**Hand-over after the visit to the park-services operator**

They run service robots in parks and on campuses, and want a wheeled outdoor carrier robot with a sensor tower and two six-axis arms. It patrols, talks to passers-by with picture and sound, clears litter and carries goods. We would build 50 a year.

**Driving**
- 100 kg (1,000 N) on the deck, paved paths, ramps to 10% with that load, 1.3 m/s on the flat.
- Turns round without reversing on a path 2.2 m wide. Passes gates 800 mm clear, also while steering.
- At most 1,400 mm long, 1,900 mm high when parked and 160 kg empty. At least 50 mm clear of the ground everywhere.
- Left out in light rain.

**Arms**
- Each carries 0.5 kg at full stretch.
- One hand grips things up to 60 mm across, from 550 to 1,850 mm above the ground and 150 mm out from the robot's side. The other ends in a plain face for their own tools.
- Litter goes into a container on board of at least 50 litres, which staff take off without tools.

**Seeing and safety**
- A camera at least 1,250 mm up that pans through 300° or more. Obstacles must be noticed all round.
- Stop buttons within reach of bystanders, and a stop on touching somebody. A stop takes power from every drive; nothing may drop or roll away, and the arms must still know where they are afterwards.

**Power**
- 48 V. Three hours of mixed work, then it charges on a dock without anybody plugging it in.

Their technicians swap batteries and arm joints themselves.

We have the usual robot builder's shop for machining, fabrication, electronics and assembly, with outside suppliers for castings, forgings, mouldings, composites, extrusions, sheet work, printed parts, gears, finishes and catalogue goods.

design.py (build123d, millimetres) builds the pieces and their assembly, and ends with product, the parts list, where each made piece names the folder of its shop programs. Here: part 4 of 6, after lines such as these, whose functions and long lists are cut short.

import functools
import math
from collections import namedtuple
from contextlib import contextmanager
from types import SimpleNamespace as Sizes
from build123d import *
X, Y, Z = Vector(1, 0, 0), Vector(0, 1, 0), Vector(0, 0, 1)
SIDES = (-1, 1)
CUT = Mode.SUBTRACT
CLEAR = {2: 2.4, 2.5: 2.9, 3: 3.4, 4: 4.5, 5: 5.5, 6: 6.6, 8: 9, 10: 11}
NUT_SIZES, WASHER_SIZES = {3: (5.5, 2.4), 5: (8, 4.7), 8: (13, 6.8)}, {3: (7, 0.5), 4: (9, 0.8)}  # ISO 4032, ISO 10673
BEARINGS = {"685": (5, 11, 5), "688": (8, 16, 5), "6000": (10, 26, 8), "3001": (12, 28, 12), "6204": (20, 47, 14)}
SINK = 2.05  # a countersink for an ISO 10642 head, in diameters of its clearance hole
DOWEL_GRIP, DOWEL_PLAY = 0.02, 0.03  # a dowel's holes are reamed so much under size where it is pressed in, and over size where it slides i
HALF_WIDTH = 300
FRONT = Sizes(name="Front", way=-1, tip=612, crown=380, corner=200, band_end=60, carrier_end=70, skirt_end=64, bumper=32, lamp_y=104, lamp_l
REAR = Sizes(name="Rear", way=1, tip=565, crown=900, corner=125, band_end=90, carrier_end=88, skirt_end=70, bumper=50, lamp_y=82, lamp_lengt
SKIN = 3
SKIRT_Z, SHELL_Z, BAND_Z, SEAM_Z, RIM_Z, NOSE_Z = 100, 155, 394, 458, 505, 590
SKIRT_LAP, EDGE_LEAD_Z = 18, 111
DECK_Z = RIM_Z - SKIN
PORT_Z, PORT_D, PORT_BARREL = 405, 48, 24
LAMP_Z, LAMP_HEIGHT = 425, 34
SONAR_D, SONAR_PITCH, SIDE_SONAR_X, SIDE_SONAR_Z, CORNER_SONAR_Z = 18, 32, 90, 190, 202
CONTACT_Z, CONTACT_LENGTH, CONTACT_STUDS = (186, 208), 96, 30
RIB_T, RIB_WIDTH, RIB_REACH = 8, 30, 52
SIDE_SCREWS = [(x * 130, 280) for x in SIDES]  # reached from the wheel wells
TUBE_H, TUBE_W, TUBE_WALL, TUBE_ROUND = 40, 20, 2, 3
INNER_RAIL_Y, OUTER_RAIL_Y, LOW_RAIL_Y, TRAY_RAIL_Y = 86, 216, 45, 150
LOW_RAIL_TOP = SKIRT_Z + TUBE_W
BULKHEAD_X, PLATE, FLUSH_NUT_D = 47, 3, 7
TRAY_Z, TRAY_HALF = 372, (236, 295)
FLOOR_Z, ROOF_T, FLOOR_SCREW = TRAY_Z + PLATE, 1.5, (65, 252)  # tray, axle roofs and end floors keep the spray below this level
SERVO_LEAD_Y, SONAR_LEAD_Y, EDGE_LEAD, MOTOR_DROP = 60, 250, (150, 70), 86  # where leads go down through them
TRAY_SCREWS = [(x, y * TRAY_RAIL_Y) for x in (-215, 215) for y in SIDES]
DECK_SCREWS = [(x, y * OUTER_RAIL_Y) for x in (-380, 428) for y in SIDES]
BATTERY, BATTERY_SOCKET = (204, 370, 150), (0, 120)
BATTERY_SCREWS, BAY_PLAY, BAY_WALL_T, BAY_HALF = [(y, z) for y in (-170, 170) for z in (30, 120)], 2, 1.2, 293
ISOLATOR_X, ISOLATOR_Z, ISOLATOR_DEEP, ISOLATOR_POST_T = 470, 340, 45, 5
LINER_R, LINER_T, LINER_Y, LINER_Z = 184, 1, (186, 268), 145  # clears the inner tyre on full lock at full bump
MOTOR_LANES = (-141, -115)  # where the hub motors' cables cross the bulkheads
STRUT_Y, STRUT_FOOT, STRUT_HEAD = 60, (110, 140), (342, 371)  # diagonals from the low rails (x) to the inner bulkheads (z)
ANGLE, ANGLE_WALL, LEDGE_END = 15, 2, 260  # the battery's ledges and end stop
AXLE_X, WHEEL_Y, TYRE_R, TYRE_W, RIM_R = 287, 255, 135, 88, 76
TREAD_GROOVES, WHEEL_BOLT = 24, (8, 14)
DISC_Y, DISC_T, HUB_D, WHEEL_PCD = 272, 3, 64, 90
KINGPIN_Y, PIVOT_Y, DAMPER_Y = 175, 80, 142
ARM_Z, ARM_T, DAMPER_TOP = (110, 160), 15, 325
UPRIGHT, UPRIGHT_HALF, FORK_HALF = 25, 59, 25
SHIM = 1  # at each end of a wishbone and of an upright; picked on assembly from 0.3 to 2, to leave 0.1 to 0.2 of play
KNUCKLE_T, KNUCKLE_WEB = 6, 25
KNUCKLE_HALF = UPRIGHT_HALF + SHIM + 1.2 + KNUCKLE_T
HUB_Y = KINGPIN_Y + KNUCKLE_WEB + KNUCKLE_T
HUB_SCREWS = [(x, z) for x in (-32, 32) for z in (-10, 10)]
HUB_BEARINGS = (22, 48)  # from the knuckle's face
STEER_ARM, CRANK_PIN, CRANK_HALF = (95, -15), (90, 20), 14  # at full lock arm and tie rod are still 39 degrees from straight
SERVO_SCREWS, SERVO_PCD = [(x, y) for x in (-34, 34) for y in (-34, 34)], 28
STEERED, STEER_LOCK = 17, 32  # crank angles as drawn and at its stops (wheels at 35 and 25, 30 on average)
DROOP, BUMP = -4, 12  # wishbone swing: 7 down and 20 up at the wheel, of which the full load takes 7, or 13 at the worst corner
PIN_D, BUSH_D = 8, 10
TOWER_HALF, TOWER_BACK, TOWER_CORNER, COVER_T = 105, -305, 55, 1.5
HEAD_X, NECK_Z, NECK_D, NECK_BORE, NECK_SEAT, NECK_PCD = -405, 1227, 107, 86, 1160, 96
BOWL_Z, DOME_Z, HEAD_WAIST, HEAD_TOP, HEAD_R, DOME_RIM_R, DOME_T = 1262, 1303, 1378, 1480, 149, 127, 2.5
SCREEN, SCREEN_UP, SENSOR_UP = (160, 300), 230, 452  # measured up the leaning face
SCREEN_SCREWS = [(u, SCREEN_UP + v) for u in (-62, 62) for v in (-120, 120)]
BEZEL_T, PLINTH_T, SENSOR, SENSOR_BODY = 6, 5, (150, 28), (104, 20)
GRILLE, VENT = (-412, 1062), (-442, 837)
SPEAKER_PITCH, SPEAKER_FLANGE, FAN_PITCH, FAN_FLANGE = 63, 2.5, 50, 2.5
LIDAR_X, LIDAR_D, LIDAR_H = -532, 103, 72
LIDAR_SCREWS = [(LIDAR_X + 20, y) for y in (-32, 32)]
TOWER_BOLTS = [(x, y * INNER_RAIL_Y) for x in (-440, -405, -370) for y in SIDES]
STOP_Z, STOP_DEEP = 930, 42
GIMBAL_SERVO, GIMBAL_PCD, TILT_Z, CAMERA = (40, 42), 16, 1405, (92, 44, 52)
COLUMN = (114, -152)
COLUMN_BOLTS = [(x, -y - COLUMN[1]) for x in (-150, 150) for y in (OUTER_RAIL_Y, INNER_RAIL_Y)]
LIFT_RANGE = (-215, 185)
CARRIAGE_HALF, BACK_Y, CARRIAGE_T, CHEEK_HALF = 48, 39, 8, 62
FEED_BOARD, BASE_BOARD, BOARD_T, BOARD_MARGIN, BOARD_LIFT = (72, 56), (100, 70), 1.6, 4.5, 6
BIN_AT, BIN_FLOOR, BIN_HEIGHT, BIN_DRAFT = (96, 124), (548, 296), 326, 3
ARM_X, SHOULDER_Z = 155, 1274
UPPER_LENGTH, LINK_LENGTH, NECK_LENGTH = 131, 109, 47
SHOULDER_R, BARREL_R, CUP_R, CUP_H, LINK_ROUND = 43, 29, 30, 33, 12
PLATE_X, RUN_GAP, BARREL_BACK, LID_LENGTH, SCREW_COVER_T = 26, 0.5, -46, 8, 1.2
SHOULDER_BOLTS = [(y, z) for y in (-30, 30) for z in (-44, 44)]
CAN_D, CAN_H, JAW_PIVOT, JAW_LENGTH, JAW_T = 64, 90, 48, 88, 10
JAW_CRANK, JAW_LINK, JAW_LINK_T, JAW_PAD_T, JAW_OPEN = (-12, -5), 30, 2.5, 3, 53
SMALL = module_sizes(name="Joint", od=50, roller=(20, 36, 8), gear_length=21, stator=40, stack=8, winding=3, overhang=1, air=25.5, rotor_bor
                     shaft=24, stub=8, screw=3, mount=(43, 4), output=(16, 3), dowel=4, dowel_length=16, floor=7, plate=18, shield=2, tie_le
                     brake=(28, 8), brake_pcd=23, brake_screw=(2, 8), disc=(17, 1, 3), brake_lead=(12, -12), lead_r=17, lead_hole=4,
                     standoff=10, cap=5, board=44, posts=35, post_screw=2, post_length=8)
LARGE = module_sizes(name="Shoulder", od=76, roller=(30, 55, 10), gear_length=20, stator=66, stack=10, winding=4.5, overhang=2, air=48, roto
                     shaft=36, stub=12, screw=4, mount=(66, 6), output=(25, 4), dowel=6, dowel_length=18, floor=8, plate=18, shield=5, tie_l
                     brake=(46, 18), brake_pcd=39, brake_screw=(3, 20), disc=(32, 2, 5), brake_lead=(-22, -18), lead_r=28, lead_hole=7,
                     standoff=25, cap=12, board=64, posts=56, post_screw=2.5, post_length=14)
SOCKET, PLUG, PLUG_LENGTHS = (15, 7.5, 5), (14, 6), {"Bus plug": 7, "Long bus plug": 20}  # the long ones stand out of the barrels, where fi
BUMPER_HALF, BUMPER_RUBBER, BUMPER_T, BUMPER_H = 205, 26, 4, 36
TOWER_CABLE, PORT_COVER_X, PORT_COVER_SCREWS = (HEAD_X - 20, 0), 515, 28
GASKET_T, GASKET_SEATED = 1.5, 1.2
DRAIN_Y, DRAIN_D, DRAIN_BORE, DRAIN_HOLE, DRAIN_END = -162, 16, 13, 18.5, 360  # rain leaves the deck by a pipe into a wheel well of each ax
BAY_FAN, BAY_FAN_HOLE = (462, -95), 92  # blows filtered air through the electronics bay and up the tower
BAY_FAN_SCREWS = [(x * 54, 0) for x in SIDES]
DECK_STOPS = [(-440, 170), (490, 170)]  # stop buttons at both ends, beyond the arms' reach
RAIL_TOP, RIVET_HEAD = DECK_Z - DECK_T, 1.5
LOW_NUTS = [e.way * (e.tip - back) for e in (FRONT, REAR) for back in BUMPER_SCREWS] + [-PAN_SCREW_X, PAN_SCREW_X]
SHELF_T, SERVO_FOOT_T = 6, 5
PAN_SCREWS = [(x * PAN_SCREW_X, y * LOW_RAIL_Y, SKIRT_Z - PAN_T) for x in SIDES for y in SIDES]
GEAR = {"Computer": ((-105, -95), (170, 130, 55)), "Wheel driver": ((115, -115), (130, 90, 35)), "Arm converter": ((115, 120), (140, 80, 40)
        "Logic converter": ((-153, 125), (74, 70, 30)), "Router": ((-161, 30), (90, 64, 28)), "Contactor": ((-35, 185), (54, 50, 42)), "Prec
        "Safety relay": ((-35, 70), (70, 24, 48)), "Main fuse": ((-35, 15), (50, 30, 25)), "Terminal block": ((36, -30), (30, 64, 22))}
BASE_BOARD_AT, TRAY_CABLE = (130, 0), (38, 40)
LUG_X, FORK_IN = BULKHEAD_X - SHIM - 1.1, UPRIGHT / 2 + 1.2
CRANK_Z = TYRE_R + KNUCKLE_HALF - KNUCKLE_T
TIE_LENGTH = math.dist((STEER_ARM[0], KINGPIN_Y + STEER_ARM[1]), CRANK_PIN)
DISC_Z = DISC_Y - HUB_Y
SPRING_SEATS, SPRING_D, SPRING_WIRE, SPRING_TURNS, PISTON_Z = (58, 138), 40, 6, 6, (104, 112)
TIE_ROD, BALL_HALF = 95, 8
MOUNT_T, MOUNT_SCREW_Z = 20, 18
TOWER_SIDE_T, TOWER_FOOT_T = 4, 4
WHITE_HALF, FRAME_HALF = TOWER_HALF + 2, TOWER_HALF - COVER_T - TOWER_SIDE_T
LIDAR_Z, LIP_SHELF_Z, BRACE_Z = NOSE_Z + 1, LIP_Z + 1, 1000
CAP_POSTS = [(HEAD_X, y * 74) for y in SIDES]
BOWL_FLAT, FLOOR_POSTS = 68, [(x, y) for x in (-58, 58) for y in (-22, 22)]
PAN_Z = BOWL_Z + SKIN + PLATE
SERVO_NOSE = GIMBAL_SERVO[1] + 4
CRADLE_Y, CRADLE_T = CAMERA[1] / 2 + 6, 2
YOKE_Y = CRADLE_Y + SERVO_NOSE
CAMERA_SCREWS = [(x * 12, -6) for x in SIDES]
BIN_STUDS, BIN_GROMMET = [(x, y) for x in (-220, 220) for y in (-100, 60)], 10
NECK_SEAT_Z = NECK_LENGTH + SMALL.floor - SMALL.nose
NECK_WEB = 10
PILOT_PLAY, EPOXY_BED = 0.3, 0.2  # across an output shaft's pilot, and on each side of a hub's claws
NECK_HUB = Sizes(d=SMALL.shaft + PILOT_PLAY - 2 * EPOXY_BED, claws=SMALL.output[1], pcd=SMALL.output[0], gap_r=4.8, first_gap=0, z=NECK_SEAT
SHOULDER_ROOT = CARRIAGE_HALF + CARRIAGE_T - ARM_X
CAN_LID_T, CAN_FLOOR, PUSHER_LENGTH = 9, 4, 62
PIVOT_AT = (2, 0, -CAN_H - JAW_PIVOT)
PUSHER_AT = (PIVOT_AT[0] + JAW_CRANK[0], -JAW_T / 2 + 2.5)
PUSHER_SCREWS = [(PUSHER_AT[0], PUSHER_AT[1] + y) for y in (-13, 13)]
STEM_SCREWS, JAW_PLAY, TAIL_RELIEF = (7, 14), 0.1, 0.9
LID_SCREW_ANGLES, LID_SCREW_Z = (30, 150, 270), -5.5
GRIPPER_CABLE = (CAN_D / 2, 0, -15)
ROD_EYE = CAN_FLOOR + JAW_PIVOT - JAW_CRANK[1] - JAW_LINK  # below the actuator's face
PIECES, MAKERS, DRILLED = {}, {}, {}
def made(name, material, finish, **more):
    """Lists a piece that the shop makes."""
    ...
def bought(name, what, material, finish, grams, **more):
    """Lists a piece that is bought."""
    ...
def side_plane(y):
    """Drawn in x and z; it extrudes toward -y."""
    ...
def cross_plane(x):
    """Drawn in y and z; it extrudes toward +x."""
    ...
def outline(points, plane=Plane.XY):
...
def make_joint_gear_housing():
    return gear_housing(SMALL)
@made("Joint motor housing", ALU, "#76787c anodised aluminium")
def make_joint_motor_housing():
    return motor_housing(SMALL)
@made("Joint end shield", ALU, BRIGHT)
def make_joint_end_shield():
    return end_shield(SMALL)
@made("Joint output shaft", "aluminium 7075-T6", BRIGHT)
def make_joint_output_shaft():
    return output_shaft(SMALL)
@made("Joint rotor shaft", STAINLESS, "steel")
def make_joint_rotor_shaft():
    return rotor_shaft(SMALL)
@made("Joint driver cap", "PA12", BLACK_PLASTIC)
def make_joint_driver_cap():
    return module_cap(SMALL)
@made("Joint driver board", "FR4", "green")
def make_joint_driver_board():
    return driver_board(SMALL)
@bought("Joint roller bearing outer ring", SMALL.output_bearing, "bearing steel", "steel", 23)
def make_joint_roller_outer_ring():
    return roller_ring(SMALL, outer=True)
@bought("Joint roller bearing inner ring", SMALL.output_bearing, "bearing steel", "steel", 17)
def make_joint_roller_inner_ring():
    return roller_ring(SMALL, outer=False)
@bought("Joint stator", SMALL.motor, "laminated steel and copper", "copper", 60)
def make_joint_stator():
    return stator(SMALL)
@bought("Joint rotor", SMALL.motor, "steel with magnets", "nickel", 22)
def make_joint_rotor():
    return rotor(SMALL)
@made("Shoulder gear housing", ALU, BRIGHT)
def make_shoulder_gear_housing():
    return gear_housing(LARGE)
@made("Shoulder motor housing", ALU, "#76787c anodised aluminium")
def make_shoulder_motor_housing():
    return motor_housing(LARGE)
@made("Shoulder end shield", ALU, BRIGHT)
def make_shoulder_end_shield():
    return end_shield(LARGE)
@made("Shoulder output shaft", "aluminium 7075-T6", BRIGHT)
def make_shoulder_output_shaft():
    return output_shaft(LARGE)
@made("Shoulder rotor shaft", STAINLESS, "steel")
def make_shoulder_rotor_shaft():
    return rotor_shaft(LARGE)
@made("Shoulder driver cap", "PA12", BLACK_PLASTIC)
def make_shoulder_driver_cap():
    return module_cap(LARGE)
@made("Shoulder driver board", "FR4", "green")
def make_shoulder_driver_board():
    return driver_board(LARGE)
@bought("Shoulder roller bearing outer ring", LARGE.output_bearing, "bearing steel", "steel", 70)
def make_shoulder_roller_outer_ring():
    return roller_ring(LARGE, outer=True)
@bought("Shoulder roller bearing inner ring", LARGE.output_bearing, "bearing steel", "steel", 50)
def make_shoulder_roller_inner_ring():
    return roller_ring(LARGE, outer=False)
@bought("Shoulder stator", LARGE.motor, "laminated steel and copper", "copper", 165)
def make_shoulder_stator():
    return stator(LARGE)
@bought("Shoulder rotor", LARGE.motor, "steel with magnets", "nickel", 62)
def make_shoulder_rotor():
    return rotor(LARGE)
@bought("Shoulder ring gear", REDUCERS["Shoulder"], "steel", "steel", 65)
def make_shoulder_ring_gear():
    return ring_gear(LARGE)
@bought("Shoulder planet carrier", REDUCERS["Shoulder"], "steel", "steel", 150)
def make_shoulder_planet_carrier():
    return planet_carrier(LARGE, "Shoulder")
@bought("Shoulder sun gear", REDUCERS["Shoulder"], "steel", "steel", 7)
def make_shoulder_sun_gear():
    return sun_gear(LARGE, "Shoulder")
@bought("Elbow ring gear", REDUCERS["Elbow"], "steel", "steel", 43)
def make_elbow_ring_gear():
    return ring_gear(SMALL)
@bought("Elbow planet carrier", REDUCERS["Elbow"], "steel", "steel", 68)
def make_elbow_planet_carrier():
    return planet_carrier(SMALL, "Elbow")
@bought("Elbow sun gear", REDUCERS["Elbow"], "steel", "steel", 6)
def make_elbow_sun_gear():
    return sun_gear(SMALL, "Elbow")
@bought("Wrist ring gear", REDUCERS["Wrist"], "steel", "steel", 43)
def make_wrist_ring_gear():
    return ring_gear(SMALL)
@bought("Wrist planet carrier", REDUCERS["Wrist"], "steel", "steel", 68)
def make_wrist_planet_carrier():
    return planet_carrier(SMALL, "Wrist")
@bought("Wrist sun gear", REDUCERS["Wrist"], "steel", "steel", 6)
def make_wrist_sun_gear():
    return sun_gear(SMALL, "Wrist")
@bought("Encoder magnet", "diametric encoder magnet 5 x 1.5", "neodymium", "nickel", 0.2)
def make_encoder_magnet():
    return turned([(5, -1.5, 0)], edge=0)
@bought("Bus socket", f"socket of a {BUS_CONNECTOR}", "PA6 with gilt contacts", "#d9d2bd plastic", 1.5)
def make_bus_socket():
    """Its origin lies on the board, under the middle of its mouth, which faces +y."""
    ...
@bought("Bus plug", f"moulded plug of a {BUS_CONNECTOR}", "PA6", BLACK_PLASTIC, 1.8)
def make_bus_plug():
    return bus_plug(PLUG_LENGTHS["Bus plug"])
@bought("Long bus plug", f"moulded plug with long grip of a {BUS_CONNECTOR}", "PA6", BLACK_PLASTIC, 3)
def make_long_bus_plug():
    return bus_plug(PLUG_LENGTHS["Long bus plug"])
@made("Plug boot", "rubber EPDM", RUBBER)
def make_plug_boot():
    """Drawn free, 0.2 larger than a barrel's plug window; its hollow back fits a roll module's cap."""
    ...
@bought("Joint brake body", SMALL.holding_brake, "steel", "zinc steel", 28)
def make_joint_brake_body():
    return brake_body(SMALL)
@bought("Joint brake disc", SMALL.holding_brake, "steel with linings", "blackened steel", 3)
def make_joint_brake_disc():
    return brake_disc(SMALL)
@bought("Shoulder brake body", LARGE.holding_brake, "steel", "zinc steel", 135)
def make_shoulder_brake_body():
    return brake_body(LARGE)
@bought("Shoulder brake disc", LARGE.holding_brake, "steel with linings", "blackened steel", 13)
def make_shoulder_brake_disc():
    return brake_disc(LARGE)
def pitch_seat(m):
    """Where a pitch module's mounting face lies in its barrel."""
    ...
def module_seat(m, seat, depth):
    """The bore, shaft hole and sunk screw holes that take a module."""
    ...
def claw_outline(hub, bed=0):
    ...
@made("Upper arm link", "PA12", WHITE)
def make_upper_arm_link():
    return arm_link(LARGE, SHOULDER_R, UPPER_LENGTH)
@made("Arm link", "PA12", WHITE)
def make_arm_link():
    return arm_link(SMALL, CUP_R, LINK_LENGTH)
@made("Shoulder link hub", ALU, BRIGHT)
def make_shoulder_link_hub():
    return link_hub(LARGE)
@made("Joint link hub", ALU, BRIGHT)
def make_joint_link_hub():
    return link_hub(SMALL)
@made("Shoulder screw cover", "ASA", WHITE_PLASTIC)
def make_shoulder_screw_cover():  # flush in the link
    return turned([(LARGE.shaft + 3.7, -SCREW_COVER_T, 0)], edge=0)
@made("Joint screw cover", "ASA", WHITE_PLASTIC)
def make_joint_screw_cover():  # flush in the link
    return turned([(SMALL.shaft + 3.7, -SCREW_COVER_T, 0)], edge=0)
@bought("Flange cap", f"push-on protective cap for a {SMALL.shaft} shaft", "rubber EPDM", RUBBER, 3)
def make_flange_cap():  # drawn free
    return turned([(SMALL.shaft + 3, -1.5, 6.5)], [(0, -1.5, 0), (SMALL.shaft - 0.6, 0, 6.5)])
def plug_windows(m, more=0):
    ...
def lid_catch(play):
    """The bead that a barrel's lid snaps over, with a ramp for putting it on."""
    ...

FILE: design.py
@made("Joint barrel", "PA12", WHITE)
def make_joint_barrel():
    """Hangs on a roll module's shaft and houses the next pitch module."""
    front = PLATE_X - RUN_GAP
    with BuildPart() as barrel:
        rods(2 * BARREL_R, [(BARREL_BACK, 0, 0)], X, front - BARREL_BACK)
        revolve(outline([(BARREL_BACK, 0), *lid_catch(0), (BARREL_BACK - 3, 0)]), Axis.X)
        revolve(outline([(0, 15), (19, 15), (19, 21), (15, BARREL_R + 1, 6), (15, NECK_SEAT_Z + 1.5), (0, NECK_SEAT_Z + 1.5)], Plane.XZ), Axis.Z)
        module_seat(SMALL, pitch_seat(SMALL), 70)
        plug_windows(SMALL)
        rods(SMALL.shaft + PILOT_PLAY, [(0, 0, NECK_SEAT_Z)], Z, 2, CUT)
        rods(CLEAR[SMALL.screw], output_points(SMALL, 0), Z, NECK_LENGTH, CUT)
        rods(WASHER_SIZES[SMALL.screw][0] + 0.6, output_points(SMALL, NECK_SEAT_Z - NECK_WEB), -Z, 70, CUT)  # on through the far wall for the driver
        extrude(claw_outline(NECK_HUB, EPOXY_BED), NECK_HUB.t, mode=CUT)
    return barrel.part


@made("Barrel hub", ALU, BRIGHT)
def make_barrel_hub():  # flush in the barrel's neck, between the screws, with a dowel in each claw
    with BuildPart() as hub:
        extrude(claw_outline(NECK_HUB), NECK_HUB.t)
        return drilled(hub, holes(SMALL.dowel + DOWEL_PLAY, dowel_points(SMALL, NECK_SEAT_Z), -Z, NECK_HUB.t, "reamed"))


@made("Driver hole plug", "rubber EPDM", RUBBER)
def make_driver_hole_plug():  # a slice of 8 mm cord, drawn free
    return turned([(8, 0, 2.8)], edge=0)


@made("Barrel lid", "PA12", WHITE)
def make_barrel_lid():
    end = BARREL_BACK - LID_LENGTH
    with BuildPart() as lid:
        revolve(outline([(end, 0), (end, BARREL_R, 6.5), (BARREL_BACK, BARREL_R), *lid_catch(0.15), (end + 2, BARREL_R - 5), (end + 2, 0)]), Axis.X)
        plug_windows(SMALL, 0.4)  # clears the plugs' boots, which the barrel grips; sealant fills the gap
    return lid.part


@made("Shoulder barrel", "PA12", WHITE)
def make_shoulder_barrel():
    with BuildPart() as barrel:
        rods(2 * SHOULDER_R, [(SHOULDER_ROOT, 0, 0)], X, PLATE_X - RUN_GAP - SHOULDER_ROOT)
        extrude(centred(90, 104, 14, cross_plane(SHOULDER_ROOT)), 8)
        module_seat(LARGE, pitch_seat(LARGE), ARM_X)
        plug_windows(LARGE)
        rods(CLEAR[5], [(SHOULDER_ROOT, y, z) for y, z in SHOULDER_BOLTS], X, 8, CUT)
    return barrel.part


# ======== Gripper; its origin lies on the tool shaft's end, the jaws' on their pivot

PUSHER = "lead screw linear actuator 24 V 5 W, 150 N, 15 mm stroke, CAN"


def lid_screw(angle, d):
    return radial(angle) * (d / 2) + Z * LID_SCREW_Z


@made("Gripper lid", ALU, BRIGHT)
def make_gripper_lid():
    spigot = CAN_D - 5.1
    return turned([(spigot, -CAN_LID_T, -1), (CAN_D, -1, 1.5)], [(0, -CAN_LID_T, 0), (SMALL.shaft + 0.1, 0, 1.5)],
                  holes(CLEAR[3], output_points(SMALL, -CAN_LID_T), Z, CAN_LID_T), holes(SMALL.dowel + DOWEL_PLAY, dowel_points(SMALL, -CAN_LID_T), Z, CAN_LID_T, "reamed"),
                  *[tapped(3, [lid_screw(a, spigot)], -radial(a), 7) for a in LID_SCREW_ANGLES])


@made("Gripper can", ALU, "polished aluminium")
def make_gripper_can():
    floor = [(PIVOT_AT[0] + x, 0) for x in STEM_SCREWS] + PUSHER_SCREWS
    return turned([(CAN_D, -CAN_H, -1)], [(0, -CAN_H, CAN_FLOOR - CAN_H), (CAN_D - 5, CAN_FLOOR - CAN_H, -1)],
                  holes(CLEAR[3], at_height(floor, -CAN_H), Z, CAN_FLOOR), holes(11, at_height([PUSHER_AT], -CAN_H), Z, CAN_FLOOR), holes(7, [GRIPPER_CABLE], -X, 3),
                  *[holes(CLEAR[3], [lid_screw(a, CAN_D)], -radial(a), 3, "sunk") for a in LID_SCREW_ANGLES])


@made("Fixed jaw", ALU, "polished aluminium")
def make_fixed_jaw():
    with BuildPart() as jaw:
        extrude(outline([(3, JAW_PIVOT), (3, 12, 4), (-6, 5, 4), (-6, -5, 4), (3, -14, 4), (3, -JAW_LENGTH, 1), (9, -JAW_LENGTH, 2), (15, -20, 20), (18, 20, 20), (18, JAW_PIVOT)], side_plane(JAW_T / 2)), JAW_T)
        extrude(outline([(-12, 26), (12, 26, 4), (12, -22, 4), (-12, -22)], side_plane(0)), JAW_T, mode=CUT)  # the half lap
        return drilled(jaw, tapped(3, [(x, 0, JAW_PIVOT) for x in STEM_SCREWS], -Z, 8), tapped(3, [(0, 0, 0)], Y, JAW_T / 2, "through"))


@made("Moving jaw", ALU, "polished aluminium")
def make_moving_jaw():
    with BuildPart() as jaw:
        extrude(outline([(6, 5, 4), (-8, 7, 4), (-13, 20, 1), (-17, 19, 1), (-18, -10, 10), (-9, -JAW_LENGTH, 2), (-3, -JAW_LENGTH, 1), (-3, -12, 4), (6, -5, 4)], side_plane(JAW_T / 2 - JAW_PLAY)), JAW_T - 2 * JAW_PLAY)
        extrude(oblong(-25, 12, -22, 26, 0, side_plane(JAW_T / 2)), JAW_T / 2 + JAW_PLAY, mode=CUT)  # the half lap
        extrude(oblong(-25, 12, 8, 26, 0, side_plane(0)), TAIL_RELIEF, mode=CUT)  # the tail swings over the fixed jaw's edge
        return drilled(jaw, holes(4.03, [(0, -JAW_PLAY, 0)], -Y, JAW_T / 2 - 2 * JAW_PLAY, "reamed"), tapped(3, [(JAW_CRANK[0], -JAW_PLAY, JAW_CRANK[1])], -Y, JAW_T / 2 - 2 * JAW_PLAY, "through"))


@made("Jaw link", "stainless steel 304", "steel")
def make_jaw_link():
    with BuildPart() as link:
        extrude(oblong(-4, 4, -4, JAW_LINK + 4, 4), JAW_LINK_T)
        return drilled(link, holes(4.1, [(0, 0, 0), (0, JAW_LINK, 0)], Z, JAW_LINK_T, "reamed"))


@made("Jaw sleeve", "PA12", "#e9c21c plastic")
def make_jaw_sleeve():
    """The yellow shoe round the fixed jaw's back and flanks; what is gripped touches only the two rubber pads."""
    with BuildPart() as shoe:
        extrude(outline([(JAW_PAD_T, -27), (JAW_PAD_T, -JAW_LENGTH), (11, -JAW_LENGTH, 1), (16.5, -27, 1)], side_plane(JAW_T / 2 + 1.8)), JAW_T + 3.6)
        extrude(outline([(0, -20), (0, -JAW_LENGTH), (9.05, -JAW_LENGTH), (15.05, -20)], side_plane(JAW_T / 2 + 0.15)), JAW_T + 0.3, mode=CUT)
    return shoe.part


@made("Jaw pad", "rubber NBR", RUBBER)
def make_jaw_pad():
    with BuildPart() as pad:
        extrude(oblong(-JAW_T / 2, JAW_T / 2, 1 - JAW_LENGTH, -28, 1, cross_plane(0)), -JAW_PAD_T)
    return pad.part


@bought("Jaw actuator", PUSHER, "aluminium and steel", BLACK_PLASTIC, 75)
def make_jaw_actuator():
    with BuildPart() as case:
        extrude(centred(20, 34, 4), PUSHER_LENGTH)
        rods(6.1, [(0, 0, 0)], Z, 40, CUT)
        return drilled(case, tapped(3, [(0, y - PUSHER_AT[1], 0) for _, y in PUSHER_SCREWS], Z, 8))


@bought("Jaw actuator rod", PUSHER, "stainless steel", "steel", 12)
def make_jaw_actuator_rod():
    with BuildPart() as rod:
        rods(6, [(0, 0, 24)], -Z, 24 + ROD_EYE - 4)
        extrude(centred(8, 9, 2, side_plane(2.5), (0, -ROD_EYE)), 5)
        return drilled(rod, tapped(3, [(0, -2.5, -ROD_EYE)], Y, 5, "through"))


# ======== Putting it together: each copy's place, body, joins and step in the order

PLACES, BODIES, JOINS, STEPS = {}, {"frame": []}, [], [[]]
JOINTS, LOOPS, COUPLES, DRIVES, STOPS, BENDS, SPRINGS, CABLES, TOOLS, WHEELS = [], [], [], [], [], [], [], [], [], []
HERE, TRAVEL = Location(), 120
# The parked gripper hangs between deck, bin and column; these joints have their whole range once it is out of there.
MOVES_FIRST = {"lift": {"right shoulder": 60}, "right shoulder": {"lift": LIFT_RANGE[1], "right wrist": -30}, "right wrist": {"right shoulder": 90}}
STANDARDS = {"Cap": ("ISO4762 M", make_cap_screw), "Button": ("ISO7380 M", make_button_screw), "Sunk": ("ISO10642 M", make_sunk_screw),
             "Set": ("ISO4026 M", make_set_screw), "Tapping": ("TAPPING ", make_tapping_screw)}


def plain(vector):
    return [round(v, 5) + 0.0 for v in vector]

def standard(name, entry, make, *sizes):
    PIECES[name], MAKERS[name] = entry, functools.partial(make, *sizes)
    return name


def copy_of(name, place, body="frame", **joins):
    """A new copy; joins name what holds it: press=..., glue=..., weld=[..., ...]."""
    PLACES.setdefault(name, []).append(place)
    copy = f"{name}-{len(PLACES[name])}"
    BODIES.setdefault(body, []).append(copy)
    JOINS.extend([copy, other, how] for how, others in joins.items() for other in ([others] if isinstance(others, str) else others))
    return copy


def step(copies, way, travel=TRAVEL):
    """way: the side that the copies come from, or a list of moves from their place outward."""
    moves = {} if not STEPS[-1] else {"path": [plain(move) for move in way]} if isinstance(way, list) else {"from": plain(way), "travel": travel}
    STEPS[-1].append({"put": list(copies), **moves})
    return copies


def put(name, place=HERE, way=Z, body="frame", travel=TRAVEL, **joins):
    return step([copy_of(name, place, body, **joins)], way, travel)[0]


@contextmanager
def built_aside(name, way, travel=TRAVEL):
    STEPS.append([])
    yield
    steps = STEPS.pop()
    STEPS[-1].append({"group": name, "steps": steps})
    step(["@" + name], way, travel)


def screws(kind, d, length, place, points, way, body="frame", via=()):
    """Screws whose heads bear at points and look along way, both given in place; via leads on to the open."""
    prefix, make = STANDARDS[kind]
    finish = "black zinc steel" if kind == "Button" or (d, length) == WHEEL_BOLT else "zinc steel"
    name = standard(f"{kind} screw {'' if kind == 'Tapping' else 'M'}{d}x{length}", {"bought": f"{prefix}{d}x{length}", "finish": finish}, make, d, length)
    out = heading(place, way)
    return step([copy_of(name, place * facing(p, way), body) for p in points], [out * (length + 5), *via] if via else out, length + 5)


def sunk_screws(d, length, place, points, way, body="frame"):
    """Countersunk screws, seated in the countersinks whose mouths lie at points."""
    below = (SINK * CLEAR[d] - 2.24 * d) / 2
    return screws("Sunk", d, length, place, [Vector(p) - way * below for p in points], way, body)


def shim(d, place, point, way, body, come_from):
    entry = {"bought": f"shim ring {d} x {d + 6} x {SHIM}, steel, DIN 988", "material": "steel strip, cold rolled", "finish": "zinc steel"}
    put(standard(f"Shim {d}", entry, make_shim, d), place * facing(point, way), come_from, body, 30)


def nuts(d, place, points, way, body="frame", travel=TRAVEL):
    name = standard(f"Lock nut M{d}", {"bought": f"ISO7040 M{d}"}, make_lock_nut, d)
    return step([copy_of(name, place * facing(p, way), body) for p in points], heading(place, way), travel)


def plain_nuts(d, place, points, way, body="frame"):
    name = standard(f"Nut M{d}", {"bought": f"ISO4032 M{d}"}, make_plain_nut, d)
    return step([copy_of(name, place * facing(p, way), body) for p in points], heading(place, way))


def washer_screws(d, length, place, points, way, body):
    entry = {"bought": f"socket cap screw M{d} x {length} with captive washer and locking patch, 10.9", "material": "steel", "finish": "zinc steel",
             "threads": [thread(d, (0, 0, 0), (0, 0, WASHER_SIZES[d][1] - length))]}
    name = standard(f"Washer screw M{d}x{length}", entry, make_washer_screw, d, length)
    return step([copy_of(name, place * facing(p, way), body) for p in points], heading(place, way), length + 5)


def shoulder_screw(d, length, place, point, way, body, via=()):
    m, tail = {4: (3, 4), 8: (6, 11), 10: (8, 13)}[d]
    entry = {"bought": f"shoulder screw {d} x {length}, M{m}, 12.9, with locking patch", "material": "steel", "finish": "blackened steel", "threads": [thread(m, (0, 0, -length), (0, 0, -length - tail))]}
    name, out = standard(f"Shoulder screw {d}x{length}", entry, make_shoulder_screw, d, length, m, tail), heading(place, way)
    return put(name, place * facing(point, way), [out * (length + tail + 2), *via] if via else out, body)


def standoffs(d, length, place, points, way, body="frame"):
    entry = {"bought": f"hexagon standoff M{d} x {length}, male and female", "material": "brass", "finish": "nickel",
             "threads": [thread(d, (0, 0, 0), (0, 0, -standoff_stud(d))), thread(d, (0, 0, length), (0, 0, length - min(3 * d, length - 1)), male=False)]}
    name = standard(f"Standoff M{d}x{length}", entry, make_standoff, d, length)
    return step([copy_of(name, place * facing(p, way), body) for p in points], heading(place, way))


def grommet(hole, length, place, point, way, wall, body="frame"):
    entry = {"bought": f"sleeve grommet for a {hole} hole, {length} long", "material": "rubber EPDM", "finish": RUBBER}
    return put(standard(f"Grommet {hole}x{length}", entry, make_grommet, hole, length), place * facing(point, way), heading(place, way), body, 20, press=wall)


def bearing(number, place, way, housing_body, shaft_body, housing=(), shaft=()):
    entry = {"bought": f"BEARING {number}"} if number != "3001" else {"bought": "double-row angular contact bearing 3001, 12 x 28 x 12", "material": "bearing steel", "finish": "steel"}
    outer = copy_of(standard(f"Bearing {number} outer ring", entry, make_outer_ring, number), place, housing_body, press=housing)
    inner = copy_of(standard(f"Bearing {number} inner ring", entry, make_inner_ring, number), place, shaft_body, press=shaft)
    return step([outer, inner], way)


def put_board(name, place, body, sockets):
    """A board with its sockets soldered on; gives each socket's copy and place."""
    up = heading(place, Z)
    with built_aside(f"{name.lower()} {len(PLACES.get(name, ())) + 1}", up):
        board = put(name, place, up, body)
        return [(put("Bus socket", place * at, heading(place * at, Z), body, solder=board), place * at) for at in sockets]


def plug_in(sockets, body, plug="Bus plug"):
    return [(put(plug, place, heading(place, Y), body, 30, press=socket), place) for socket, place in sockets]


def fit_boots(plugs, m, gap, body, walls=(), **joins):
    """They slide on over the plugs, and stop so far from the module's cap."""
    for plug, place in plugs:
        put("Plug boot", place * Pos(0, (m.od - m.board) / 2 + gap, SOCKET[2] / 2), heading(place, Y), body, 30, press=[plug, *walls], **joins)


def joint(name, on, moves, place, point=(0, 0, 0), axis=Z, kind="hinge", **more):
    JOINTS.append({"name": name, "type": kind, "on": on, "moves": moves, "at": plain(spot(place, point)), "axis": plain(heading(place, axis)), **more})
    if name in MOVES_FIRST:
        JOINTS[-1]["after"] = MOVES_FIRST[name]


def loop(one, other, place, point, axis, **more):
    LOOPS.append({"between": [one, other], "at": plain(spot(place, point)), "axis": plain(heading(place, axis)), **more})


def drive(name, by, rated, peak, speed, brake=False):
    DRIVES.append({"joint": name, "by": list(by), "rated": rated, "peak": peak, "speed": speed, "brake": brake})


def unit(fixed, moving, place, way, on, moves):
    """A bought unit's fixed and moving part, which go in together."""
    return step([copy_of(fixed, place, on), copy_of(moving, place, moves)], way)


HALF_TURN = Rot(0, 0, 180)
AXLES = {"front": Pos(-AXLE_X, 0), "rear": Pos(AXLE_X, 0) * HALF_TURN}


def end_place(e):
    return HERE if e is REAR else HALF_TURN


def flush_nuts(points, way, wall):
    step([copy_of("Flush rivet nut", facing(p, way), crimp=wall) for p in points], way, 30)


def weld_chassis():
    """MIG fillets, in a jig; powder coated as one. Rivet nuts and grommets go in after that."""
    low = [put("Low rail", Pos(0, -LOW_RAIL_Y, LOW_RAIL_TOP))]
    shelves = [put("Servo shelf", axle * Pos(0, 0, LOW_RAIL_TOP), weld=low) for axle in AXLES.values()]
    low.append(put("Low rail", Pos(0, LOW_RAIL_Y, LOW_RAIL_TOP), -Z, weld=shelves))
    walls = [put("Bulkhead", Pos(x * AXLE_X + face, 0), weld=[*low, shelf]) for x, shelf in zip(SIDES, shelves) for face in (-BULKHEAD_X - PLATE, BULKHEAD_X)]
    roofs = [put("Axle roof", end_place(e) * Pos(AXLE_X, 0, FLOOR_Z), weld=pair) for e, pair in ((FRONT, walls[:2]), (REAR, walls[2:]))]
    bay_back = BATTERY[0] / 2 + BAY_PLAY
    bay = [put("Front bay wall", Pos(-BATTERY[0] / 2 - BAY_WALL_T, 0), weld=low), put("Rear bay wall", Pos(bay_back, 0), weld=low)]
    for wall, x, leg in zip(bay, (-BATTERY[0] / 2, bay_back), (X, -Z)):
        put("Battery ledge", Location(Plane((x, (LOW_RAIL_Y + TUBE_H / 2 + LEDGE_END) / 2, LOW_RAIL_TOP), x_dir=leg, z_dir=Y)), Y, weld=[wall, low[1]])
    put("Battery stop", Location(Plane((BAY_PLAY / 2, -BATTERY[1] / 2, LOW_RAIL_TOP + 10), x_dir=Z, z_dir=X)), -Y, weld=bay)
    put("Isolator post", Pos(ISOLATOR_X, 0), weld=low)
    for e, wall in zip((FRONT, REAR), walls[1:3]):
        for y, rail in zip(SIDES, low):
            put("Chassis strut", Pos(0, y * STRUT_Y) * end_place(e), Y * y, weld=[rail, wall])
    rails = {}
    for y in SIDES:
        rails[y * TRAY_RAIL_Y] = put("Tray rail", Pos(0, y * TRAY_RAIL_Y, TRAY_Z), weld=walls[1:3] + bay)
        for x, pair in zip(SIDES, (walls[:2], walls[2:])):
            put("Wheel liner", Pos(x * AXLE_X, 0, LINER_Z) * (HERE if y > 0 else HALF_TURN), -Z, weld=pair)
        for name, at in (("Inner rail", y * INNER_RAIL_Y), ("Outer rail", y * OUTER_RAIL_Y)):
            rails[at] = put(name, Pos(0, at, RAIL_TOP), weld=walls)
        for x, roof, pair in zip(SIDES, roofs, (walls[:2], walls[2:])):
            put("Axle web", Pos(x * AXLE_X, y * OUTER_RAIL_Y), Y * y, weld=[roof, *pair, rails[y * OUTER_RAIL_Y]])
    for y in SIDES:
        flush_nuts([(x, at, TRAY_Z) for x, at in TRAY_SCREWS if at * y > 0], Z, rails[y * TRAY_RAIL_Y])
        flush_nuts([(x, at, RAIL_TOP) for x, at in DECK_SCREWS if at * y > 0], Z, rails[y * OUTER_RAIL_Y])
        flush_nuts([(x, y * LOW_RAIL_Y, SKIRT_Z) for x in LOW_NUTS], -Z, low[y > 0])
    step([copy_of("Rivet nut", Pos(x, y, RAIL_TOP), crimp=rails[y]) for x, y in TOWER_BOLTS + about(COLUMN, COLUMN_BOLTS)], Z)
    for e, roof in zip((FRONT, REAR), roofs):
        flush_nuts(spots(end_place(e), floor_screws(FLOOR_Z)), Z, roof)
        grommet(7, 3, end_place(e), (AXLE_X, SERVO_LEAD_Y, FLOOR_Z), Z, roof)
        grommet(DRAIN_HOLE, 3, end_place(e), (AXLE_X, DRAIN_Y, FLOOR_Z), Z, roof)
    for hole, points in bay_leads(bay_back + BAY_WALL_T):
        for point in points:
            grommet(hole, 3, HERE, point, X, bay[1])


def pivot_pin(place, point, half, body, way):
    """A shoulder screw and its nut through a fork or through both bulkheads."""
    shoulder_screw(PIN_D, 2 * half, place, Vector(point) + way * half, way, body)
    nuts(6, place, [Vector(point) - way * half], -way, body)


def bushed(name, place, points, half, body):
    piece = put(name, place, Z, body)
    for x in SIDES:
        step([copy_of("Pivot bush", place * facing(Vector(p) + X * (x * half), X * x), body, press=piece) for p in points], heading(place, X * x))


def fit_suspension(name, corner, outboard):
    """outboard: along x toward the nearer end of the body, from where the pins go in."""
    out, wall, eye = heading(corner, Y), BULKHEAD_X + PLATE, (0, DAMPER_Y, ARM_Z[1])
    lower, upper, upright, damper, rod = (f"{name} {part}" for part in ("lower arm", "upper arm", "upright", "damper", "damper rod"))
    put("Damper mount", corner * Pos(0, DAMPER_Y, DAMPER_TOP), -Z, travel=250)
    for x in SIDES:
        screws("Cap", 5, 12, corner, [(x * wall, DAMPER_Y, DAMPER_TOP + MOUNT_SCREW_Z)], X * x)
    with built_aside(damper, -Z, 250):
        ends = unit("Damper body", "Damper rod", corner * Pos(*eye), Z, damper, rod)
        spring = copy_of("Road spring", corner * Pos(*eye) * Pos(0, 0, SPRING_SEATS[0]), rod)
        rubber = copy_of("Bump rubber", corner * Pos(*eye), rod)
        STEPS[-1][-1]["put"] += [spring, rubber]
    pivot_pin(corner, (0, DAMPER_Y, DAMPER_TOP), wall, "frame", outboard)
    for body, z in zip((upper, lower), ARM_Z[::-1]):
        with built_aside(body, -Z):
            bushed("Wishbone", corner * Pos(0, PIVOT_Y, z), [(0, 0, 0)], LUG_X, body)
        for x in SIDES:
            shim(PIN_D, corner, (x * BULKHEAD_X, PIVOT_Y, z), X * -x, "frame", -Z)
        pivot_pin(corner, (0, PIVOT_Y, z), wall, "frame", outboard)
    pivot_pin(corner, eye, FORK_HALF, upper, outboard)
    with built_aside(upright, out):
        bushed("Upright", corner * Pos(0, KINGPIN_Y, TYRE_R), [(0, 0, z - TYRE_R) for z in ARM_Z], UPRIGHT / 2, upright)
    for body, z in zip((lower, upper), ARM_Z):
        pivot_pin(corner, (0, KINGPIN_Y, z), FORK_HALF, body, outboard)
    joint(name + " suspension", "frame", lower, corner, (0, PIVOT_Y, ARM_Z[0]), X, range=[DROOP, BUMP])
    joint(upright, lower, upright, corner, (0, KINGPIN_Y, ARM_Z[0]), X)
    joint(upper, "frame", upper, corner, (0, PIVOT_Y, ARM_Z[1]), X)
    loop(upper, upright, corner, (0, KINGPIN_Y, ARM_Z[1]), X)
    joint(damper, "frame", damper, corner, (0, DAMPER_Y, DAMPER_TOP), X)
    joint(rod, damper, rod, corner, (0, DAMPER_Y, ARM_Z[1] + PISTON_Z[0]), kind="slide")
    loop(rod, upper, corner, eye, X)
    STOPS.extend({"joint": name + " suspension", "at": end, "between": ends} for end in (DROOP, BUMP))
    BENDS.append([rubber, ends[0]])
    SPRINGS.append({"copy": spring, **{end: [body, plain(spot(corner, Vector(eye) + Z * z))] for end, body, z in zip(("from", "to"), (rod, damper), SPRING_SEATS)}})


def fit_free_hub(face, knuckle_body, wheel):
    out = heading(face, Z)
    put("Stub axle", face, out, knuckle_body)
    with built_aside(wheel + " hub", out):
        hub = put("Wheel hub", face, out, wheel)
        bearing("6204", face * Pos(0, 0, HUB_BEARINGS[0]), -out, wheel, knuckle_body, hub)
        put("Hub spacer", face, out, knuckle_body)
        bearing("6204", face * Pos(0, 0, HUB_BEARINGS[1]), out, wheel, knuckle_body, hub)
    end = HUB_BEARINGS[1] + BEARINGS["6204"][2]
    put("Axle washer", face * Pos(0, 0, end), out, knuckle_body)
    screws("Cap", 10, 20, face, [(0, 0, end + 4)], Z, knuckle_body)
    return hub


def knuckle_angle(crank, side):
    """How far a knuckle turns for the crank's angle: where the tie rod's length closes the linkage."""
    pin = Vector(CRANK_PIN[0], side * CRANK_PIN[1]).rotate(Axis.Z, crank) - Y * (side * KINGPIN_Y)
    arm = Vector(STEER_ARM[0], side * STEER_ARM[1])
    between = math.acos((pin.length ** 2 + arm.length ** 2 - TIE_LENGTH ** 2) / (2 * pin.length * arm.length))
    return math.degrees(math.atan2(pin.Y, pin.X) + side * between - math.atan2(arm.Y, arm.X))


def fit_tie_rod(name, start, end, crank, knuckle_body):
    place, body = Location(Plane(start, x_dir=end - start, z_dir=Z)), name + " tie rod"
    with built_aside(body, [Z * 20, X * math.copysign(14, end.X), Y * math.copysign(320, end.Y)]):
        put("Tie rod", place * facing(((TIE_LENGTH + TIE_ROD) / 2, 0, 0), X), Z, body)
        for eye, holder in ((place, crank), (place * Pos(TIE_LENGTH, 0) * HALF_TURN, knuckle_body)):
            plain_nuts(8, eye, [(36 + NUT_SIZES[8][1], 0, 0)], -X, body)
            unit("Rod end", "Rod end ball", eye, heading(eye, -X), body, holder)
    for point, holder in ((start, crank), (end, knuckle_body)):
        screws("Cap", 8, 35, HERE, [point + Z * BALL_HALF], Z, holder)
        nuts(8, HERE, [point - Z * (BALL_HALF + KNUCKLE_T)], -Z, holder, travel=30)
    joint(body, crank, body, place, kind="ball")
    loop(body, knuckle_body, HERE, end, Z, type="ball")


HUB_FACES = {}


def fit_axle(which):
    """Screws without a lock nut go in with medium threadlocker."""
    axle, turn, crank = AXLES[which], STEERED if which == "rear" else -STEERED, which + " crank"
    shelf, lever = axle * Pos(0, 0, LOW_RAIL_TOP + SHELF_T), axle * Pos(0, 0, CRANK_Z) * Rot(0, 0, turn)
    servo = step([copy_of("Steering servo", shelf), copy_of("Steering servo output", shelf * Rot(0, 0, turn), crank)], [Z * 10, Y * 400])
    for side in SIDES:  # from the wheel arches
        screws("Cap", 5, 10, shelf, [(x, y, SERVO_FOOT_T) for x, y in SERVO_SCREWS if y * side > 0], Z, via=[heading(axle, Y) * (side * 400)])
    arm = put("Steering crank", lever, [Z * 6, Y * 16, heading(axle, -X) * 156, Z * 320], crank)
    screws("Cap", 6, 14, lever, circle_of(SERVO_PCD, 4, KNUCKLE_T), Z, crank)
    joint(which + " steering", "frame", crank, lever, range=[-STEER_LOCK - turn, STEER_LOCK - turn])
    STOPS.extend({"joint": which + " steering", "at": way * STEER_LOCK - turn, "between": [arm, "Bulkhead-2" if which == "front" else "Bulkhead-3"]} for way in SIDES)
    drive(which + " steering", servo, 30, 60, 45)  # on full lock the hub motors' thrust puts 13 N m on it, 31 at their peak
    for side in SIDES:
        corner = axle * (HERE if side > 0 else HALF_TURN)
        name = f"{which} {'right' if heading(corner, Y).Y > 0 else 'left'}"
        fit_suspension(name, corner, X * -side)
        king = corner * Pos(0, KINGPIN_Y, TYRE_R) * Rot(0, 0, knuckle_angle(turn, side))
        face = HUB_FACES[name] = king * Location(Plane((0, HUB_Y - KINGPIN_Y, 0), x_dir=X, z_dir=Y))
        body, wheel, out = name + " knuckle", name + " wheel", heading(king, Y)
        with built_aside(body, out):
            channel = put("Right knuckle" if side > 0 else "Left knuckle", king, out, body)
            for z in SIDES:
                put("Kingpin bush", king * facing(Z * (z * (KNUCKLE_HALF - KNUCKLE_T)), Z * -z), [Z * (-20 * z), -out * 90], body, press=channel)
            if which == "rear":
                motor = unit("Hub drive", "Hub drive flange", face, out, body, wheel)
                drive(wheel, motor, 28, 70, 640, brake=True)
            put("Hub cap", face, out, wheel, press=motor[1] if which == "rear" else fit_free_hub(face, body, wheel))
            screws("Cap", 6, 14, face, at_height(HUB_SCREWS, -KNUCKLE_T), -Z, body)
        for z in SIDES:
            shim(10, king, Z * (z * UPRIGHT_HALF), Z * z, name + " upright", [heading(king, X) * (-60 * side), out * 200])
            shoulder_screw(10, 10, king, Z * (z * (UPRIGHT_HALF + 10)), Z * z, name + " upright", via=[out * 200])
        fit_tie_rod(name, spot(lever, (CRANK_PIN[0], side * CRANK_PIN[1], KNUCKLE_T + BALL_HALF)), spot(king, (side * STEER_ARM[0], STEER_ARM[1], KNUCKLE_HALF + BALL_HALF)), crank, body)
        joint(name + " kingpin", name + " upright", body, king)
        joint(wheel, body, wheel, face, (0, 0, WHEEL_MID))


def fit_wheels():
    for name, face in HUB_FACES.items():
        wheel = name + " wheel"
        WHEELS.append([wheel, unit("Rim", "Tyre", face, heading(face, Z), wheel, wheel)[1]])
        screws("Cap", *WHEEL_BOLT, face, circle_of(WHEEL_PCD, 4, DISC_Z + DISC_T), Z, wheel)


def fit_power():
    """With the right side panel and the belly pan off, battery and tray slide out sideways."""
    put("Battery", Pos(0, 0, LOW_RAIL_TOP), Y, travel=500)
    screws("Button", 6, 10, Pos(0, 0, LOW_RAIL_TOP), [(-BATTERY[0] / 2 - BAY_WALL_T, y, z) for y, z in BATTERY_SCREWS], -X)
    put("Isolator", Pos(ISOLATOR_X, 0, ISOLATOR_Z), [X * -45, Z * 200])
    put("Panel nut", facing((ISOLATOR_X + ISOLATOR_POST_T, 0, ISOLATOR_Z), X), X)
    put("Belly pan", HERE, -Z)
    screws("Button", 5, 10, HERE, PAN_SCREWS, -Z)
    with built_aside("electronics", [Z * 12, Y * 620]):
        tray = put("Electronics tray", Pos(0, 0, TRAY_Z))
        flush_nuts(tray_nuts(FLOOR_Z), Z, tray)
        flush_nuts(panel_nuts(TRAY_Z), -Z, tray)
        grommet(44, 4, HERE, (*TRAY_CABLE, FLOOR_Z), Z, tray)
        for point in sonar_ways(FLOOR_Z):
            grommet(7, 3, HERE, point, Z, tray)
        for name, (at, _) in GEAR.items():
            put(name, Pos(*at, FLOOR_Z))
            screws("Cap", 5, 10, Pos(*at, FLOOR_Z), gear_screws(name, PLATE), Z)
        fit_board("Base board", BASE_BOARD, Pos(*BASE_BOARD_AT, TRAY_Z + PLATE))
    screws("Button", 5, 10, HERE, at_height(TRAY_SCREWS, TRAY_Z + PLATE), Z)
    for wall, x in zip(("Bulkhead-3", "Bulkhead-4"), SIDES):
        step([copy_of("Cable clip", Pos(AXLE_X + x * (BULKHEAD_X + PLATE / 2), y, SEAM_Z), clamp=wall) for y in MOTOR_LANES], Z)


def set_in(name, place, plane, panel):
    """A sensor or lamp, pushed in from outside and bedded in sealant."""
    return put(name, place * Location(plane), heading(place, plane.z_dir), glue=panel)


def fit_end(e):
    place, out = end_place(e), X * e.way
    with built_aside(e.name.lower() + " end", out):
        shell = put(f"{e.name} shell", place)
        carrier = put(f"{e.name} lamp carrier", place, -out, glue=shell)  # solvent cement, as all ASA laps
        skirt = put(f"{e.name} skirt", place, -out, glue=shell)
        put(f"{e.name} rib", place * Pos(0, 0, SEAM_Z - RIB_T), -out, glue=carrier)
        floor = put(f"{e.name} floor", place, -out, glue=carrier)
        flush_nuts(spots(place, rib_screws(e, LOW_RAIL_TOP)), -Z, put(f"{e.name} rib", place * Pos(0, 0, LOW_RAIL_TOP), -out, glue=skirt))
        band = put(f"{e.name} lamp band", place, out, glue=carrier)
        for plane in lamp_planes(e):
            set_in(f"{e.name} lamp", place, plane, carrier)
        set_in("End camera", place, on_end(e, 0, LAMP_Z), band)
        for plane in sonar_planes(e):
            set_in("Ultrasonic pair", place, plane, shell)
        if e is REAR:
            fan = Pos(*BAY_FAN, FLOOR_Z)
            flush_nuts(spots(fan, at_height(BAY_FAN_SCREWS, 0)), -Z, floor)
            put("Bay fan", fan, [Z * -40, X * -200])
            screws("Button", 5, 16, fan, at_height(BAY_FAN_SCREWS, -4), -Z, via=[X * -250])
            for side in SIDES:
                put("Tail lamp", Pos(0, 0, LAMP_Z) * Rot(90 - 90 * side, 0, 0), radial(side * 50), glue=carrier)
            flush_nuts([hatch_lock_plane().offset(-SKIN - 0.1).origin], hatch_lock_plane().z_dir, carrier)
            hatch = put("Rear hatch", place, out)  # with the knob off, its right end lifts and the tongue slides out
            put("Hatch knob", Location(hatch_lock_plane()), hatch_lock_plane().z_dir)
            put("Hatch tongue", place, -out, glue=hatch)  # cemented with the hatch shut, so that it holds it tight
            for z in CONTACT_Z:
                put("Charging contact", Location(on_end(e, 0, z)), out)
                nuts(5, Location(on_end(e, 0, z)), [(x * CONTACT_STUDS, 0, -SKIN - 0.66) for x in SIDES], -Z)
    screws("Button", 5, 10, place, floor_screws(FLOOR_Z + SKIN), Z)
    screws("Cap", 5, 10, place, rib_screws(e, LOW_RAIL_TOP - TUBE_WALL), -Z)
    with built_aside(e.name.lower() + " bumper", -Z):
        bar = put(f"{e.name} bumper bar", place, weld=put(f"{e.name} bumper plate", place))  # MIG, stitched
        grommet(7, 3, place, (e.tip + e.bumper - BUMPER_RUBBER - BUMPER_T, 0, EDGE_LEAD_Z), -X, bar)
        put(f"{e.name} safety edge", place, out, glue=bar)
    screws("Button", 5, 10, place, bumper_screws(e, SKIRT_Z - PLATE), -Z)


def fit_body():
    for e in (FRONT, REAR):
        fit_end(e)
    for place in (HERE, HALF_TURN):
        out = heading(place, Y)
        with built_aside("right side" if out.Y > 0 else "left side", out):
            panel = put("Side panel", place)
            for z in (SEAM_Z, TRAY_Z):
                put("Side rib", place * Pos(0, 0, z - RIB_T), -out, glue=panel)
            for x in SIDES:
                put("Bay seal", place * Pos(x * (BATTERY[0] + BAY_PLAY + BAY_WALL_T) / 2, HALF_WIDTH - SKIN, SHELL_Z + 8), -out, glue=panel)
            set_in("Side camera", place, on_side(0, PORT_Z), panel)
            for x in SIDES:
                set_in("Ultrasonic pair", place, on_side(x * SIDE_SONAR_X, SIDE_SONAR_Z), panel)
        screws("Button", 5, 16, place, at_height(SIDE_SCREWS, TRAY_Z - RIB_T), -Z)
    with built_aside("deck", Z, 160):
        deck = put("Deck")
        for name, at in (("Tower coaming", TOWER_CABLE), ("Column coaming", COLUMN)):
            put(name, Pos(*at), weld=deck)  # TIG, all round; powder coated as one
        step([copy_of("Drain pipe", Pos(*at), weld=deck) for at in deck_drains()], -Z)
        flush_nuts(at_height(about(BIN_AT, BIN_STUDS), DECK_Z), Z, deck)
        step([copy_of("Stop button", Pos(*at, DECK_Z)) for at in DECK_STOPS], Z)
        step([copy_of("Panel nut", facing((*at, RAIL_TOP), -Z)) for at in DECK_STOPS], -Z)
    screws("Button", 5, 10, HERE, at_height(DECK_SCREWS, DECK_Z), Z)  # these and the spacers are bedded in sealant
    step([copy_of("Deck spacer", Pos(x, y, RAIL_TOP)) for x, y in TOWER_BOLTS + about(COLUMN, COLUMN_BOLTS)], Z)
    put("Nose wall", glue=deck)
    put("Deck rim", glue=deck)  # polyurethane sealant
    put("Port gasket", Pos(PORT_COVER_X, 0, DECK_Z))
    put("Port cover", Pos(PORT_COVER_X, 0, DECK_Z + GASKET_SEATED))
    sunk_screws(3, 8, HERE, [(PORT_COVER_X, y * PORT_COVER_SCREWS, DECK_Z + GASKET_SEATED + PLATE) for y in SIDES], Z)


def fit_bin():
    """Four grommets in its floor snap over studs on the deck; a pull at its rim frees it."""
    floor = Pos(*BIN_AT, DECK_Z)
    studs = step([copy_of("Bin stud", floor * Pos(*at)) for at in BIN_STUDS], Z)
    with built_aside("bin", Z):
        crate = put("Bin", floor)
        for stud, point in zip(studs, at_height(BIN_STUDS, SKIN)):
            JOINS.append([grommet(BIN_GROMMET, SKIN, floor, point, Z, crate), stud, "snap"])


def build_head():
    here = Pos(HEAD_X, 0)
    pan, tilt = here * Pos(0, 0, PAN_Z), here * Location(Plane((0, YOKE_Y, TILT_Z), x_dir=X, z_dir=-Y))
    put("Neck", here)
    put("Head bowl", here)
    with built_aside("gimbal", Z):
        grommet(14, 3, here, (HEAD_CABLE_X, 0, PAN_Z), Z, put("Gimbal base", here))
        drive("head pan", unit("Gimbal servo", "Gimbal servo output", pan, Z, "frame", "yoke"), 1, 2, 60)
        sunk_screws(3, 8, pan, circle_of(GIMBAL_FOOT, 2, -PLATE), -Z)
    screws("Cap", 5, 16, here, neck_screws(PAN_Z), Z)
    put("Gimbal yoke", here, Z, "yoke")
    screws("Button", 3, 8, pan, circle_of(GIMBAL_PCD, 2, SERVO_NOSE + PLATE), Z, "yoke")
    drive("head tilt", unit("Gimbal servo", "Gimbal servo output", tilt, -Y, "yoke", "camera"), 1, 2, 60)
    screws("Button", 3, 8, tilt, circle_of(GIMBAL_FOOT, 2, -PLATE), -Z, "yoke")
    put("Camera cradle", here * Pos(0, 0, TILT_Z), -Y, "camera")
    screws("Button", 3, 8, tilt, circle_of(GIMBAL_PCD, 2, SERVO_NOSE + CRADLE_T), Z, "camera")
    put("Head camera", here * Pos(0, 0, TILT_Z), -Y, "camera")
    screws("Button", 3, 8, here, at_height(CAMERA_SCREWS, TILT_Z - CAMERA[2] / 2 - CRADLE_T), -Z, "camera")
    with built_aside("dome", Z):
        floor = put("Head floor", here)
        standoffs(3, DOME_Z - BOWL_Z - 2 * SKIN, here, at_height(FLOOR_POSTS, DOME_Z - SKIN), -Z)
        plain_nuts(3, here, at_height(FLOOR_POSTS, DOME_Z), Z)
        front = put("Dome half", here * Rot(0, 0, 90) * CEMENT, glue=floor)
        put("Dome half", here * Rot(0, 0, -90) * CEMENT, glue=[floor, front])
    screws("Button", 3, 8, here, at_height(FLOOR_POSTS, BOWL_Z), -Z)
    joint("head pan", "frame", "yoke", pan, (0, 0, SERVO_NOSE), range=[-170, 170])
    joint("head tilt", "yoke", "camera", tilt, (0, 0, SERVO_NOSE), -Z, range=[-30, 60])

def fit_tower():
    face = Location(TOWER_FACE)
    with built_aside("tower frame", Z):  # MIG fillets; powder coated as one
        foot = put("Tower foot")
        sides = [put("Tower side", Pos(0, y), weld=foot) for y in (-FRAME_HALF - TOWER_SIDE_T, FRAME_HALF)]
        shelf = put("Lidar shelf", HERE, -X, weld=sides)
        lip = put("Lip shelf", HERE, -X, weld=sides)
        for y in (-FRAME_HALF, LIDAR_D / 2 + 1.5):
            put("Notch cheek", Pos(0, y), -X, weld=[shelf, lip])
        put("Screen plate", HERE, -X, weld=[lip, put("Tower brace", HERE, -X, weld=sides)])
        put("Neck plate", Pos(HEAD_X, 0, NECK_SEAT), weld=sides)
    screws("Cap", 8, 20, HERE, at_height(TOWER_BOLTS, DECK_Z + TOWER_FOOT_T), Z)
    unit("Lidar", "Lidar window", Pos(LIDAR_X, 0, LIDAR_Z), -X, "frame", "frame")
    screws("Cap", 5, 10, HERE, at_height(LIDAR_SCREWS, LIDAR_Z - PLATE), -Z)
    front = put("Tower front", HERE, -X)
    set_in("Screen bezel", face * Pos(0, SCREEN_UP), Plane.XY, front)
    plinth = set_in("Sensor plinth", face * Pos(0, SENSOR_UP), Plane.XY, front)
    set_in("Sensor window", face * Pos(0, SENSOR_UP, PLINTH_T), Plane.XY, plinth)
    put("Tower screen", face * Pos(0, SCREEN_UP), TOWER_FACE.z_dir)
    screws("Cap", 4, 10, face, at_height(SCREEN_SCREWS, -SKIN - PLATE), -Z)
    put("Neck trim", Pos(HEAD_X, 0), glue=put("Tower cap"))  # bedded in sealant
    screws("Tapping", 4.2, 16, HERE, at_height(CAP_POSTS, NECK_SEAT - PLATE), -Z)
    with built_aside("head", Z):
        build_head()
    screws("Cap", 5, 12, Pos(HEAD_X, 0), neck_screws(NECK_SEAT - PLATE), -Z)
    for y in SIDES:
        for name, (x, z), pitch, thick in (("Speaker", GRILLE, SPEAKER_PITCH, SPEAKER_FLANGE), ("Fan", VENT, FAN_PITCH, FAN_FLANGE)):
            put(name, Location(Plane((x, y * FRAME_HALF, z), x_dir=X, z_dir=Y * -y)), X)
            screws("Cap", 3, 6, HERE, [(u, y * (FRAME_HALF - thick), v) for u, v in square_of((x, z), pitch)[::3]], Y * -y, via=[Y * (-40 * y), X * 200])
    with built_aside("tower cover", X, 300):
        put("Tower cover")
        put("Stop button", facing((TOWER_BACK, 0, STOP_Z), X), X)
        put("Panel nut", facing((TOWER_BACK - COVER_T, 0, STOP_Z), -X), -X)
    for y in SIDES:
        screws("Button", 4, 6, HERE, [(x, y * TOWER_HALF, z) for x, z in COVER_SCREWS], Y * y)


ON_COLUMN = Pos(*COLUMN)
FEED_SEAT = ON_COLUMN * Pos(0, BACK_Y + CARRIAGE_T, SHOULDER_Z) * Rot(-90, 0, 0)


def tie_bellows(boot, fixed, moving):
    STEPS[-1].append({"put": [copy_of("Bellows tie", ON_COLUMN * facing((0, 0, fixed), Z * (moving - fixed)), tie=boot)], "in_place": "tied"})
    SPRINGS.append({"copy": boot, "from": ["frame", [*COLUMN, fixed]], "to": ["torso", [*COLUMN, moving]]})
